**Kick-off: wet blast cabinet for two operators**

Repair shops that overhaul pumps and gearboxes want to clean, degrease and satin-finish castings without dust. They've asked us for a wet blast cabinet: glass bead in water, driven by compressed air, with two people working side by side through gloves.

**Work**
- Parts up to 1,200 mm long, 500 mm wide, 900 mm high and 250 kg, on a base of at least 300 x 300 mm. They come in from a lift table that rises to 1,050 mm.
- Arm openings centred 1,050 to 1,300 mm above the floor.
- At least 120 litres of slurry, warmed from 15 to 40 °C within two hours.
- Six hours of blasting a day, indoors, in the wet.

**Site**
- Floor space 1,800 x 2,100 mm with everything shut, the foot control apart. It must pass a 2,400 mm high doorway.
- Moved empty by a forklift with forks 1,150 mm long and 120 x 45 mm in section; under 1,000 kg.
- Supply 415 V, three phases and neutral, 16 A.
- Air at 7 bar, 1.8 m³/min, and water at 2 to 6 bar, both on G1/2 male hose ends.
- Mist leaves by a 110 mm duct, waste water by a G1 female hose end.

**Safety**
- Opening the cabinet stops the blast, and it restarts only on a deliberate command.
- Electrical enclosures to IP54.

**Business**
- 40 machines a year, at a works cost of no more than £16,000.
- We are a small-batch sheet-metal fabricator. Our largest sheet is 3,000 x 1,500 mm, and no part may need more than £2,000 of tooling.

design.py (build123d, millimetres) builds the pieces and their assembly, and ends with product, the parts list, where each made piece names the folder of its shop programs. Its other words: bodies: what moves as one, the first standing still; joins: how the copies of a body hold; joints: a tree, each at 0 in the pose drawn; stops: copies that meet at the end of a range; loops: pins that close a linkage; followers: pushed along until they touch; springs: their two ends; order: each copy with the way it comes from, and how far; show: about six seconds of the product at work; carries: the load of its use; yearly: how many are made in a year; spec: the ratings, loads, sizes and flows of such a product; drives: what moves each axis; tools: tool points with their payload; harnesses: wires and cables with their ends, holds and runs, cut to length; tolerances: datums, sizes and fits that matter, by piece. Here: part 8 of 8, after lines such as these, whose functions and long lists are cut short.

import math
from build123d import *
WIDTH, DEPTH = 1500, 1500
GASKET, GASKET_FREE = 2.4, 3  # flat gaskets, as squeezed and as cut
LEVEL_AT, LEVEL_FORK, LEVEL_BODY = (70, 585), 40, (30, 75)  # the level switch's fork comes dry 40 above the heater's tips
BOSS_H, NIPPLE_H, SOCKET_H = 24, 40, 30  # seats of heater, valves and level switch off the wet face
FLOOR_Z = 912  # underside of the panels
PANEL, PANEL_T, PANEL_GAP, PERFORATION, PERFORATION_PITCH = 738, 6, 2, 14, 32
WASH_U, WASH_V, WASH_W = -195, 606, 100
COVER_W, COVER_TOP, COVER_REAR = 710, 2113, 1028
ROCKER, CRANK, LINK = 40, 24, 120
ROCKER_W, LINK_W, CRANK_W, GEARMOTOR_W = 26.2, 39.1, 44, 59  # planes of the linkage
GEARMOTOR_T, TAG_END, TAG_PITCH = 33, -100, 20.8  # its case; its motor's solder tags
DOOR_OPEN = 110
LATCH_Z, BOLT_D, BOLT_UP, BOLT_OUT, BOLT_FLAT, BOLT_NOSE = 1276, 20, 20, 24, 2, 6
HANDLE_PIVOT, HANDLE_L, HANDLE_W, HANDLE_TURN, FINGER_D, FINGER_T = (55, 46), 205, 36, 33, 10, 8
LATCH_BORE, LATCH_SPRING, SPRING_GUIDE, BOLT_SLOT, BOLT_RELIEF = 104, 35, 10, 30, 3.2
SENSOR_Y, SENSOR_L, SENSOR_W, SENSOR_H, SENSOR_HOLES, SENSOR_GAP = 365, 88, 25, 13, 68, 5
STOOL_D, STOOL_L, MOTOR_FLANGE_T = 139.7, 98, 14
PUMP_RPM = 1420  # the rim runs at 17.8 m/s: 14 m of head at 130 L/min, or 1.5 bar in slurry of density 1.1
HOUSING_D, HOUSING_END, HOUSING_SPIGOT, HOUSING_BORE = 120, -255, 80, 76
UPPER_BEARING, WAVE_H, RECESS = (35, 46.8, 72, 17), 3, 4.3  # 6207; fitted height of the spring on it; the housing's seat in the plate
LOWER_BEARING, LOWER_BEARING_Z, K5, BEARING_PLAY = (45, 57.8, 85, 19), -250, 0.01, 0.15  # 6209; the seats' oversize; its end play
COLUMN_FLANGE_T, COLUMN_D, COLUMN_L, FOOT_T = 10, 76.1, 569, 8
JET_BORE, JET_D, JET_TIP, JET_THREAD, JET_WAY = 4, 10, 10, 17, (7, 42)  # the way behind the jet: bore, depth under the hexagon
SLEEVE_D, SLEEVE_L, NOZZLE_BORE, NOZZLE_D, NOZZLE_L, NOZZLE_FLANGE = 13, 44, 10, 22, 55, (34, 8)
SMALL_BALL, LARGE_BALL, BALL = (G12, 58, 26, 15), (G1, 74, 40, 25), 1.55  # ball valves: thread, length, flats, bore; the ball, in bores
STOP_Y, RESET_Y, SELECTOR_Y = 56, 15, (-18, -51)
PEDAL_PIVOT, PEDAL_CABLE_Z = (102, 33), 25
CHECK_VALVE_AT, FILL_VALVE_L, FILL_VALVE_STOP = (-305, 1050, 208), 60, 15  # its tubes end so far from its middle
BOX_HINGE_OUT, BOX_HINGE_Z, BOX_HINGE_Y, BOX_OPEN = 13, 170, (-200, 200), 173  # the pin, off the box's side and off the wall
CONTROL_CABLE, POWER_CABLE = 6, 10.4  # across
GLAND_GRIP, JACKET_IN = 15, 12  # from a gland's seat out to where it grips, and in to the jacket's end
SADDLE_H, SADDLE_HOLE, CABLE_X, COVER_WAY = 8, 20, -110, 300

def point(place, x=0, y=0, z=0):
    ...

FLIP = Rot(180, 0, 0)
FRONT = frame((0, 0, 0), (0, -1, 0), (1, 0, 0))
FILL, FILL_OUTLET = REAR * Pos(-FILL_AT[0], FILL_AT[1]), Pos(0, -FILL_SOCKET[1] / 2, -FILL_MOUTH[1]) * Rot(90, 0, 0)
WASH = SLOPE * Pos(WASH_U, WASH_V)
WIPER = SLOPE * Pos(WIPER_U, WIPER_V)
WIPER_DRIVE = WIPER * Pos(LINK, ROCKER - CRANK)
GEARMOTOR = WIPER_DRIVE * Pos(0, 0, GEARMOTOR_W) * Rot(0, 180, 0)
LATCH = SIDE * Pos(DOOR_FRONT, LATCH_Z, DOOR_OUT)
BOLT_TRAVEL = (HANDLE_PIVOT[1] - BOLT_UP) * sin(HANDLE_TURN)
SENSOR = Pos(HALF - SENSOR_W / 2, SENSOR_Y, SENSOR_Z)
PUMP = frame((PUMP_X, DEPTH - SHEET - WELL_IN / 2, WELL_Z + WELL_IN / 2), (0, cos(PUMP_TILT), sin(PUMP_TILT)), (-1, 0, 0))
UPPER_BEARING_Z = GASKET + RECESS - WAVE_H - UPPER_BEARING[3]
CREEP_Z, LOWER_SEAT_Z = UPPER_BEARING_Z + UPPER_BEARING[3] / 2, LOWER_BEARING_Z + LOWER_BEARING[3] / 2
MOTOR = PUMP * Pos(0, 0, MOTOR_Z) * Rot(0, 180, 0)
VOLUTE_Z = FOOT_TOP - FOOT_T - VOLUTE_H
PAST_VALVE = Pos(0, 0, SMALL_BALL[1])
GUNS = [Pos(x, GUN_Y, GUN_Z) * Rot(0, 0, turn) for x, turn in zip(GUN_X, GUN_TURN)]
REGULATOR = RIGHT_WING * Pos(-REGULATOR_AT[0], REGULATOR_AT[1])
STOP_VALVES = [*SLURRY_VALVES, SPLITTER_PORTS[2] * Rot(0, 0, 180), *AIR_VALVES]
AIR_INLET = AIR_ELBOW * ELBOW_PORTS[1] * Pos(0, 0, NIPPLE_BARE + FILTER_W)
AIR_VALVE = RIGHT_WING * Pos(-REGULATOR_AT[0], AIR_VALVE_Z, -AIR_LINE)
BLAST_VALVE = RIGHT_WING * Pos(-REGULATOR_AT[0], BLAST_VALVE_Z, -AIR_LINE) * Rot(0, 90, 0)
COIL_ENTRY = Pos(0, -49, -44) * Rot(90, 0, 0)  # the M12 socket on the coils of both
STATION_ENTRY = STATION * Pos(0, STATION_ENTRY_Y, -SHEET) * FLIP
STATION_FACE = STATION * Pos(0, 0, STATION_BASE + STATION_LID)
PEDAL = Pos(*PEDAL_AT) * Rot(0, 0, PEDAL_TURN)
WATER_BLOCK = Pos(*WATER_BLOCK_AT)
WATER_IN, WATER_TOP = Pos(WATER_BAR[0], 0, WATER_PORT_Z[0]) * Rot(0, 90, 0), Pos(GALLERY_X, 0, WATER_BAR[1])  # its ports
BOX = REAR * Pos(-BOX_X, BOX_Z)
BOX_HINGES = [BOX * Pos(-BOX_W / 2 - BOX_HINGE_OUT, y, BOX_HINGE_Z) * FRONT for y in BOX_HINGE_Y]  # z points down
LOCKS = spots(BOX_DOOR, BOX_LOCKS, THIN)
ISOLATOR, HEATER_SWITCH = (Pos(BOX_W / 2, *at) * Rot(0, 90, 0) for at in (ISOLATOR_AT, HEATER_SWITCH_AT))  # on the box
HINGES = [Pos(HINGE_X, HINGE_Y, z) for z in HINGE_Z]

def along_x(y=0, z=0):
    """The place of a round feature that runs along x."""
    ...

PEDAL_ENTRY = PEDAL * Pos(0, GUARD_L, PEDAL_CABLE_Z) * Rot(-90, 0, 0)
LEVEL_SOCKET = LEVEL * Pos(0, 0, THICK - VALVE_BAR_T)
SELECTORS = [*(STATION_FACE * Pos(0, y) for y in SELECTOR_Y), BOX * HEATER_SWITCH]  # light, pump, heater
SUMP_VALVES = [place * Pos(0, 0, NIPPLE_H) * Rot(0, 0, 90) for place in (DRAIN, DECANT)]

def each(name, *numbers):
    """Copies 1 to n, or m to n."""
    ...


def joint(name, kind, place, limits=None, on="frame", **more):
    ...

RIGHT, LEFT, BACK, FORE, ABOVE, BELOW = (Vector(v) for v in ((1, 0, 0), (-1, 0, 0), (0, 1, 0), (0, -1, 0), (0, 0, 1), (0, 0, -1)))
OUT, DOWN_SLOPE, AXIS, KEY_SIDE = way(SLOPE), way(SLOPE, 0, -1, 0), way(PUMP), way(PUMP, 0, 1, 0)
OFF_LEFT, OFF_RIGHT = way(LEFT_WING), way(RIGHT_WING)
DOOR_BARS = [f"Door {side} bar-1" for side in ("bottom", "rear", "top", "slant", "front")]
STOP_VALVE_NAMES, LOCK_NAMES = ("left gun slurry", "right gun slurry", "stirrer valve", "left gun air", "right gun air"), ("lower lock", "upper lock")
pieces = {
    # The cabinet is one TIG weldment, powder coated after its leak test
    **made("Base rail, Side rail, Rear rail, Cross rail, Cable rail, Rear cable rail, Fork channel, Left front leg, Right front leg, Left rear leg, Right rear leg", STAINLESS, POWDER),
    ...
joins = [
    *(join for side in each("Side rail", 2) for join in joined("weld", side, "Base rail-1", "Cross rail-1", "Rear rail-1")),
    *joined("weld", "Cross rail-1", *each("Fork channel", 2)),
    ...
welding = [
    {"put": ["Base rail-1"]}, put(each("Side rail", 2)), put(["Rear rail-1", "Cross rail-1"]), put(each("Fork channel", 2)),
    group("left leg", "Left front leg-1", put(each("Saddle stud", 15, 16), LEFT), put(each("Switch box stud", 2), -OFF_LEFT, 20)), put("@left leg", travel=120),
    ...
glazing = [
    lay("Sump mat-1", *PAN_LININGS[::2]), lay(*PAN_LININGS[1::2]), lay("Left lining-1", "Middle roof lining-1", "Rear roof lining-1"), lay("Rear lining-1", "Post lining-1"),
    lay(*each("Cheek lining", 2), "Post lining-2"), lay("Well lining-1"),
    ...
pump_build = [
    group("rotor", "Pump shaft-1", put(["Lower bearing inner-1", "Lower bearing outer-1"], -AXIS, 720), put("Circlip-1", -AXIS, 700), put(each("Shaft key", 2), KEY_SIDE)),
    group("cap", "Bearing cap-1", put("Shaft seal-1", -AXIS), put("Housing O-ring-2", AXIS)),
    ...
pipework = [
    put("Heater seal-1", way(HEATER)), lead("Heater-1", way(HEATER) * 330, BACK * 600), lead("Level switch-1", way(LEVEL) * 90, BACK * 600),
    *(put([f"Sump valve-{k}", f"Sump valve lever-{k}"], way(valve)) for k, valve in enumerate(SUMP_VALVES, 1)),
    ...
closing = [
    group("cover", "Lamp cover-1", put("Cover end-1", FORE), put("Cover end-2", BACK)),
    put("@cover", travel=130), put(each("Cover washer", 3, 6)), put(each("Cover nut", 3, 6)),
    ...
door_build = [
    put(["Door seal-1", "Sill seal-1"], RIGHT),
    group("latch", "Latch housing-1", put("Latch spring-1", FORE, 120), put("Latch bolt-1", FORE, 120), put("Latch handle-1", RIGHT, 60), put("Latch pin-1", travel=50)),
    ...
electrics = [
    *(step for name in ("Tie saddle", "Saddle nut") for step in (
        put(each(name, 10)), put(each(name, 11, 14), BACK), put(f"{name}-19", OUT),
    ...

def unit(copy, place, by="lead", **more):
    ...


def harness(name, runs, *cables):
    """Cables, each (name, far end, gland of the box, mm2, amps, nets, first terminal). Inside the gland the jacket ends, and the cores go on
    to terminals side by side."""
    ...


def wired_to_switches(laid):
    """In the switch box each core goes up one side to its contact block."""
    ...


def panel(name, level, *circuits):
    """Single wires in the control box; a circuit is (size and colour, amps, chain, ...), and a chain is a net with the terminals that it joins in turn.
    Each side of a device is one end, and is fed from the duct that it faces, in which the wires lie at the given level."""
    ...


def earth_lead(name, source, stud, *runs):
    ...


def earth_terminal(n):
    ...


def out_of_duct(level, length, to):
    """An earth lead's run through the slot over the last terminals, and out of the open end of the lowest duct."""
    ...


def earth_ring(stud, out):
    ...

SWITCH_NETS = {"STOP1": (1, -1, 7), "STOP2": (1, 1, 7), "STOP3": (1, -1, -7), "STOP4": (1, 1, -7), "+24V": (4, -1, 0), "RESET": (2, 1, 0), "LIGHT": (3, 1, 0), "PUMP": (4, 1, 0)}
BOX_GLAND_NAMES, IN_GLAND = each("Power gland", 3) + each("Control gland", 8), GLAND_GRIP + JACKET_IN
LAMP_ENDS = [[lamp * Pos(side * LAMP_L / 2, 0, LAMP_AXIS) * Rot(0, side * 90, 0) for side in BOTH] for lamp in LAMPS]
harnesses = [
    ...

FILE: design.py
    wired_to_switches(harness(
        "Left leg",
        [["pedal", IN_GLAND, "Control gland-10", 375, [-515, -120, 14], "Control gland-9", 295, "S15", 400, "S16", 330, [-708, 195, 790], "L1", 400, "L2", 400, "L3", 400, [-708, 1305, 790], [-690, 1440, 778], "L4"],
         ["switches", IN_GLAND, "Control gland-11", 320, "S16"], ["L4", 285, "Control gland-1"], ["L4", 315, "Control gland-3"]],
        ("pedal", unit("Foot switch base-1", PEDAL_ENTRY * Pos(0, 0, -JACKET_IN)), "Control gland-1", 0.75, 0.6, "READY BLAST", 1),
        ("switches", {"by": "strip", "at": point(STATION_ENTRY, z=-JACKET_IN), "along": OFF_LEFT}, "Control gland-3", 0.25, 2, " ".join(SWITCH_NETS), 5))),
    harness(
        "Right leg",
        [["valve", 175, "S17", 400, "S18", 330, [708, 195, 775], "R1", 400, "R2", 400, "R3", 445, [710, 1305, 770], [680, 1440, 772], "R4"],
         ["R4", 320, "R5", 320, "R6", 320, "R7", 310, "Control gland-2"], ["blast valve", 265, [660, 190, 560], "S18"], ["R6", 385, "Control gland-7"]],
        ("valve", unit("Air solenoid valve-1", AIR_VALVE * COIL_ENTRY, "M12 4", row=RIGHT), "Control gland-2", 0.75, 0.35, "SAFE 0V", 3),
        ("blast valve", unit("Blast solenoid valve-1", BLAST_VALVE * COIL_ENTRY, "M12 4", row=RIGHT), "Control gland-7", 0.75, 0.35, "BLAST 0V", 34)),
    harness("Level", [["level", 495, "level tie", 310, "Control gland-8"]],
            ("level", unit("Level switch-1", LEVEL_SOCKET * Pos(0, 0, SOCKET_H + LEVEL_BODY[1])), "Control gland-8", 0.5, 0.15, "HEAT 0V WET", 36)),
    harness(
        "Roof",
        [["door switch", 200, [725, 280, 2010], [690, 285, 2030], "S1", 370, "S2", 495, "S3", 400, "S4", 335, "S5", 270, [CABLE_X, 1515, 2005], "S11", 440, "S12", 440, "S13"],
         ["S4", 365, "S6", 115, "S7", 340, "S8", 120, "fork"], ["fork", 140, "S9", 145, "S10", 84, "S19", 110, "wiper"], ["fork", 370, [190, 340, 2030], "lamps"],
         *(["S13", length, [x, 1545, z], f"Control gland-{k}"] for k, length, x, z in ((4, 305, -208, 900), (5, 255, -190, 915), (6, 200, -166, 930)))],
        ("lamps", unit("Lamp-2", LAMP_ENDS[1][0]), "Control gland-4", 0.75, 1.4, "LIGHT 0V", 26),
        ("wiper", unit("Wiper motor tags-1", GEARMOTOR * Pos(TAG_END, 0, -GEARMOTOR_T / 2) * Rot(0, -90, 0), "solder", row=DOWN_SLOPE, pitch=TAG_PITCH),
         "Control gland-5", 0.75, 0.6, "WIPER 0V", 28),
        ("door switch", unit("Door switch-1", SENSOR * Pos(0, -SENSOR_L / 2, SENSOR_H / 2) * Rot(90, 0, 0)), "Control gland-6", 0.5, 0.05, "DOOR1 DOOR2 DOOR3 DOOR4", 30)),
    panel(
        "Box power", 18,
        ("2.5 mm2 black", 8.3, "L1 X13:1 Q0:1", "L2 X14:1 Q0:3", "L3 X15:1 Q0:5", "1L1 Q0:2 F0:1", "1L2 Q0:4 F0:3", "1L3 Q0:6 F0:5", "2L1 F0:2 Q1:1 F1:1 F2:1", "2L2 F0:4 Q1:3 F1:3", "2L3 F0:6 Q1:5 F1:5"),
        ("2.5 mm2 blue", 0.6, "N X16:1 Q0:7", "1N Q0:8 F0:7", "2N F0:8 G1:N"),
        ("1.5 mm2 black", 3.5, "3L1 Q1:2 K3:1 B1:L1", "3L2 Q1:4 K3:3 B1:L2", "3L3 Q1:6 K3:5 B1:L3", "6L1 K3:2 K1:1", "6L2 K3:4 K1:3", "6L3 K3:6 K1:5", "U K1:2 X22:1", "V K1:4 X23:1", "W K1:6 X24:1"),
        ("1.5 mm2 black", 4.2, "4L1 F1:2 K2:1", "4L2 F1:4 K2:3", "4L3 F1:6 K2:5", "H1 K2:2 X18:1", "H2 K2:4 X19:1", "H3 K2:6 X20:1"),
        ("1.5 mm2 black", 0.6, "5L1 F2:2 G1:L"),
        ("1.5 mm2 green-yellow", 0, "PE G1:PE X17:1")),
    panel(
        "Box control", 44,
        ("0.75 mm2 red", 3.2, "DC G1:P1 F3:1", "+24V F3:2 K0:A1 X9:1"), ("0.75 mm2 red", 0.65, "+24V F3:2 K0:33"),
        ("0.75 mm2 white", 2.7, "0V G1:M1 X37:1 X35:1 X29:1 X27:1 X4:1"), ("0.75 mm2 white", 0.5, "0V G1:M2 K0:A2 K1:A2 K2:A2 K3:A2"),
        ("0.75 mm2 orange", 0.05, "STOP1 K0:S11 X5:1", "STOP2>DOOR1 X6:1 X30:1", "DOOR2 X31:1 K0:S12", "STOP3 K0:S21 X7:1", "STOP4>DOOR3 X8:1 X32:1", "DOOR4 X33:1 K0:S22"),
        ("0.75 mm2 orange", 0.05, "RESET X10:1 K1:22", "OPEN1 K1:21 K3:21", "OPEN2 K3:22 K0:S34"),
        ("0.75 mm2 violet", 0.6, "PUMP X12:1 B1:11", "PHASES B1:14 K0:13", "READY X1:1 K0:14", "BLAST K1:A1 X2:1 X34:1"),
        ("0.75 mm2 violet", 0.65, "SAFE K3:A1 K0:34 S1:13 X3:1"), ("0.75 mm2 violet", 0.15, "HEAT S1:14 X36:1", "WET X38:1 K2:A1"),
        ("0.75 mm2 violet", 2, "LIGHT X11:1 X26:1 K0:23"), ("0.75 mm2 violet", 0.6, "WIPE K0:24 K1:13", "WIPER K1:14 X28:1"), ("0.75 mm2 green-yellow", 0, "0V>PE X4:1 X21:1")),
    earth_lead("Box earth", earth_terminal(40), earth_ring("box", BELOW), out_of_duct(22, 190, "stud")),
    earth_lead("Door earth", earth_terminal(39), earth_ring("door", BELOW), out_of_duct(46, 205, "box mount"), ["box mount", 255, point(BOX, -185, -255, 145), "door mount", 80, "stud"]),
    earth_lead("Cabinet earth", earth_ring("bond", BELOW), earth_ring("wall", BELOW), ["source", 130, "stud"]),
    {"name": "Lamp link", "after": "@lamps", "ends": {"right": unit("Lamp-2", LAMP_ENDS[1][1]), "left": unit("Lamp-1", LAMP_ENDS[0][1])}, "runs": [["right", 240, "left"]],
     "cables": [{"kind": "2x0.75 grey cable", "d": CONTROL_CABLE, "from": "right", "to": "left", "cores": [["LIGHT", "1", "1", "brown", 0.7], ["0V", "2", "2", "black", 0.7]]}]},
]

product = {
    "name": "wet blast cabinet",
    "yearly": 40,
    "pieces": pieces,
    "bodies": {
        "frame": ["Base rail-1"],
        "door": ["Door skin-1", "Door stile-1", *DOOR_BARS, "Door lining-1", "Door border-1", *each("Hinge leaf", 3), *each("Hinge bush", 6), "Latch housing-1", "Latch spring-1", "Latch pin-1",
                 *each("Door stud", 3, 6), *each("Door nut", 3, 11), *each("Border stud", 5), *each("Border washer", 5),
                 "Magnet bracket-1", "Door magnet-1", *each("Magnet screw", 2), *each("Magnet stud", 2), *each("Magnet washer", 2), *each("Magnet nut", 2)],
        "latch handle": ["Latch handle-1"],
        "latch bolt": ["Latch bolt-1"],
        "pump": ["Pump shaft-1", "Pump motor shaft-1", *each("Coupling hub", 2), *each("Coupling set screw", 2), "Coupling spider-1", *each("Shaft key", 2), "Upper bearing inner-1", "Lower bearing inner-1",
                 "Circlip-1", "Flinger-1", "Impeller hub-1", "Impeller-1", "Impeller washer-1", "Impeller nut-1"],
        "wiper crank": ["Wiper motor shaft-1", "Wiper crank-1", "Wiper set screw-3", "Shoulder screw-2"],
        "wiper link": ["Wiper link-1"],
        "wiper": ["Wiper spindle-1", "Wiper rocker-1", "Shoulder screw-1", *each("Wiper set screw", 2), "Wiper arm-1", "Wiper bow-1", "Wiper blade-1"],
        "pedal": ["Foot switch pedal-1"],
        "regulator": ["Regulator knob-1"],
        "wash valve": ["Wash valve stem-1", "Wash knob-1", "Knob set screw-1"],
        "fill valve": ["Fill valve handle-1"],
        "emergency stop": ["Emergency stop head-1"],
        "reset": ["Reset button cap-1"],
        "light selector": ["Selector handle-1"],
        "pump selector": ["Selector handle-2"],
        "heater selector": ["Selector handle-3"],
        "isolator": ["Isolator handle-1"],
        "air inlet": ["Air inlet lever-1"],
        "drain valve": ["Sump valve lever-1"],
        "decant valve": ["Sump valve lever-2"],
        **{name: [f"Stop valve lever-{k}"] for k, name in enumerate(STOP_VALVE_NAMES, 1)},
        "box door": ["Box door-1", "Box buffer-1", *each("Box door lug", 2), *each("Box lock", 2), *each("Box lock nut", 2), "Earth stud-2", "Earth nut-2", "Tie mount-2"],
        **{name: [f"Box lock insert-{k}", f"Box lock cam-{k}", f"Cam screw-{k}"] for k, name in enumerate(LOCK_NAMES, 1)},
    },
    "joins": joins,
    "joints": [
        joint("door", "hinge", HINGES[1], [0, DOOR_OPEN], after={"latch handle": HANDLE_TURN}),
        joint("latch handle", "hinge", LATCH * Pos(HANDLE_PIVOT[0], 0, HANDLE_PIVOT[1]) * Rot(90, 0, 0), [0, HANDLE_TURN], "door"),
        joint("latch bolt", "slide", LATCH * along_x(0, BOLT_UP)[0], [0, BOLT_TRAVEL], "door"),
        joint("pump", "hinge", MOTOR),
        joint("wiper crank", "hinge", WIPER_DRIVE * Pos(0, 0, GEARMOTOR_W)),
        joint("wiper link", "hinge", WIPER_DRIVE * Pos(0, CRANK, LINK_W), on="wiper crank"),
        joint("wiper", "hinge", WIPER),
        joint("pedal", "hinge", PEDAL * along_x(*PEDAL_PIVOT)[0], [0, 8]),
        joint("regulator", "hinge", REGULATOR * FLIP, [0, 8 * 360]),
        joint("wash valve", "hinge", WASH * Pos(0, 0, WASH_W) * Rot(90, 0, 0), [0, 5 * 360]),  # its needle also rises 4 mm
        joint("fill valve", "hinge", Pos(*CHECK_VALVE_AT) * FRONT, [0, 90], holds_by=["Fill valve handle-1", "Fill valve-1"]),
        joint("emergency stop", "slide", STATION_FACE * Pos(0, STOP_Y) * FLIP, [0, 5]),
        joint("reset", "slide", STATION_FACE * Pos(0, RESET_Y) * FLIP, [0, 4]),
        *(joint(f"{name} selector", "hinge", selector * FLIP, [0, 90]) for name, selector in zip(("light", "pump", "heater"), SELECTORS)),
        joint("isolator", "hinge", BOX * ISOLATOR, [0, 90]),  # on at 0
        joint("air inlet", "hinge", AIR_INLET * along_x(0, SMALL_BALL[1] / 2)[0], [0, 90], holds_by=["Air inlet lever-1", "Air inlet valve-1"]),
        joint("drain valve", "hinge", SUMP_VALVES[0] * along_x(0, LARGE_BALL[1] / 2)[0] * FLIP, [0, 90], holds_by=["Sump valve lever-1", "Sump valve-1"]),
        joint("decant valve", "hinge", SUMP_VALVES[1] * along_x(0, LARGE_BALL[1] / 2)[0] * FLIP, [0, 90], holds_by=["Sump valve lever-2", "Sump valve-2"]),
        *(joint(name, "hinge", valve * along_x(0, SMALL_BALL[1] / 2)[0] * FLIP, [0, 90], holds_by=[f"Stop valve lever-{k}", f"Stop valve-{k}"]) for k, (name, valve) in enumerate(zip(STOP_VALVE_NAMES, STOP_VALVES), 1)),
        joint("box door", "hinge", BOX_HINGES[0], [0, BOX_OPEN], after=dict.fromkeys(LOCK_NAMES, 90)),
        *(joint(name, "hinge", lock, [0, 90], "box door") for name, lock in zip(LOCK_NAMES, LOCKS)),
    ],
    "loops": [{"between": ["wiper link", "wiper"], "at": point(WIPER, 0, ROCKER, LINK_W), "axis": OUT}],
    "followers": [{"joint": "latch bolt", "between": ["Latch bolt-1", "Latch handle-1"], "toward": -1}],
    "springs": [{"copy": "Latch spring-1", "from": ["latch bolt", point(LATCH, LATCH_BORE - LATCH_SPRING, 0, BOLT_UP)], "to": ["door", point(LATCH, LATCH_BORE, 0, BOLT_UP)]}],
    "stops": [
        {"joint": "door", "at": 0, "between": ["Door border-1", "Door seal-1"]},
        {"joint": "door", "at": DOOR_OPEN, "between": ["Hinge leaf-2", "Hinge bracket-2"]},
        {"joint": "latch handle", "at": 0, "between": ["Latch handle-1", "Latch housing-1"]},
        {"joint": "latch handle", "at": HANDLE_TURN, "between": ["Latch handle-1", "Latch housing-1"]},
        {"joint": "box door", "at": 0, "between": ["Box door-1", "Box seal-1"]},
        {"joint": "box door", "at": BOX_OPEN, "between": ["Box buffer-1", "Pump motor cowl-1"]},
    ],
    "drives": [
        {"joint": "pump", "by": ["Pump motor-1", "Pump motor shaft-1"], "rated": 10, "peak": 23, "speed": PUMP_RPM * 6, "brake": False},
        {"joint": "wiper crank", "by": ["Wiper gearbox-1", "Wiper motor shaft-1"], "rated": 1.8, "peak": 3.6, "speed": 30 * 6, "brake": False},
    ],
    "tools": [{"on": "Left rear floor-1", "at": [-PANEL_GAP - 10, DEPTH / 2 + 15, FLOOR_Z + PANEL_T], "payload_kg": 250}],
    "carries": [{"on": ["Left front floor-1", "Right front floor-1", "Left rear floor-1", "Right rear floor-1"], "newtons": 2450}],
    "tolerances": {
        "Bearing housing": {"datums": [[HOUSING_D / 2 - 3, 0, GASKET], [0, 0, LOWER_SEAT_Z]],
                            "features": [{"at": [0, 0, LOWER_SEAT_Z], "size": "H7", "ra": 1.6}, {"at": [0, 0, UPPER_BEARING_Z], "size": "H7", "position": 0.05, "ra": 1.6}]},
        "Pump shaft": {"features": [{"at": [bearing[0] / 2, 0, z], "size": "js5", "ra": 0.4} for bearing, z in ((UPPER_BEARING, CREEP_Z), (LOWER_BEARING, LOWER_SEAT_Z))]},  # with the seats' oversize this is k5
        "Motor flange": {"features": [{"at": [0, 0, MOTOR_FLANGE_T / 2], "size": "H8", "position": 0.05}]},  # the weldments' registers are turned true to each other
        "Pump plate": {"features": [{"at": [0, 0, RECESS / 2], "size": "H8", "position": 0.05}]},
        "Column flange": {"features": [{"at": [0, 0, COLUMN_FLANGE_T - 1], "size": "H8", "position": 0.05}]},
        "Column foot": {"features": [{"at": [0, 0, FOOT_T / 2], "size": "H8", "position": 0.1}]},
    },
    "harnesses": harnesses,
    "order": [*welding, *glazing, *pump_build, *pipework, *electrics, *closing, *door_build],
    "show": [
        {"move": {"latch handle": HANDLE_TURN}, "seconds": 0.4},
        {"move": {"door": 95}, "seconds": 1.4},
        {"move": {"door": 0}, "seconds": 1.2},
        {"move": {"latch handle": 0}, "seconds": 0.3},
        {"move": {"reset": 4}, "seconds": 0.2},
        {"move": {"reset": 0, "light selector": 90, "pump selector": 90, "regulator": 180}, "light": True, "seconds": 0.4},
        {"move": {"pedal": 8}, "seconds": 0.3},
        {"move": {"pump": 3600, "wiper crank": 720}, "seconds": 4, "steady": True},
    ],
    "spec": {
        "grams": 818000,  # without water and abrasive
        "size": [None, None, COVER_TOP],
        "volts": 415, "watts": 4900, "ip": 54, "hot": {"Heater-1": 90}, "use": "indoor, wet", "rpm": PUMP_RPM,
        "work": [{"drive": "latch handle", "by": "hand", "out": "latch bolt", "travel": 14}, {"drive": "wiper crank", "by": "motor", "out": "wiper", "travel": 74, "newtons": 1500, "rated": 1800}],
        "mates": [["Air inlet valve-1", "G1/2 port", point(AIR_INLET * PAST_VALVE), BACK], ["Water block-1", "G1/2 port", point(WATER_BLOCK * WATER_IN), RIGHT],
                  ["Drain nipple-3", "G1 male"], ["Vent spigot-1", "duct 110"], ["Motor flange-1", "IEC 90 B5 bell", point(MOTOR), AXIS]],
        "flows": [
            {"of": "air", "bar": 7, "in": point(AIR_INLET * PAST_VALVE, z=-10), "out": point(GUNS[0], z=15), "open": {"air inlet": 0}, "shut": {"air inlet": 90}, "bore": JET_BORE},
            {"of": "water", "bar": 1.5, "in": point(PUMP, 25, 0, VOLUTE_Z - 8), "out": point(GUNS[1], z=-45), "open": {"right gun slurry": 0}, "shut": {"right gun slurry": 90}, "bore": NOZZLE_BORE},  # it carries abrasive
            {"of": "water", "bar": 6, "in": point(WATER_BLOCK * WATER_IN, z=-6), "out": point(FILL * FILL_OUTLET, z=-4), "bore": 6},
        ],
        "loads": [{"joint": "pump", "newton_metres": 10}, {"in": "Air tee-1", "bar": 7}, {"in": "Water block-1", "bar": 6}, {"in": "Volute-1", "bar": 1.5}],
    },
}
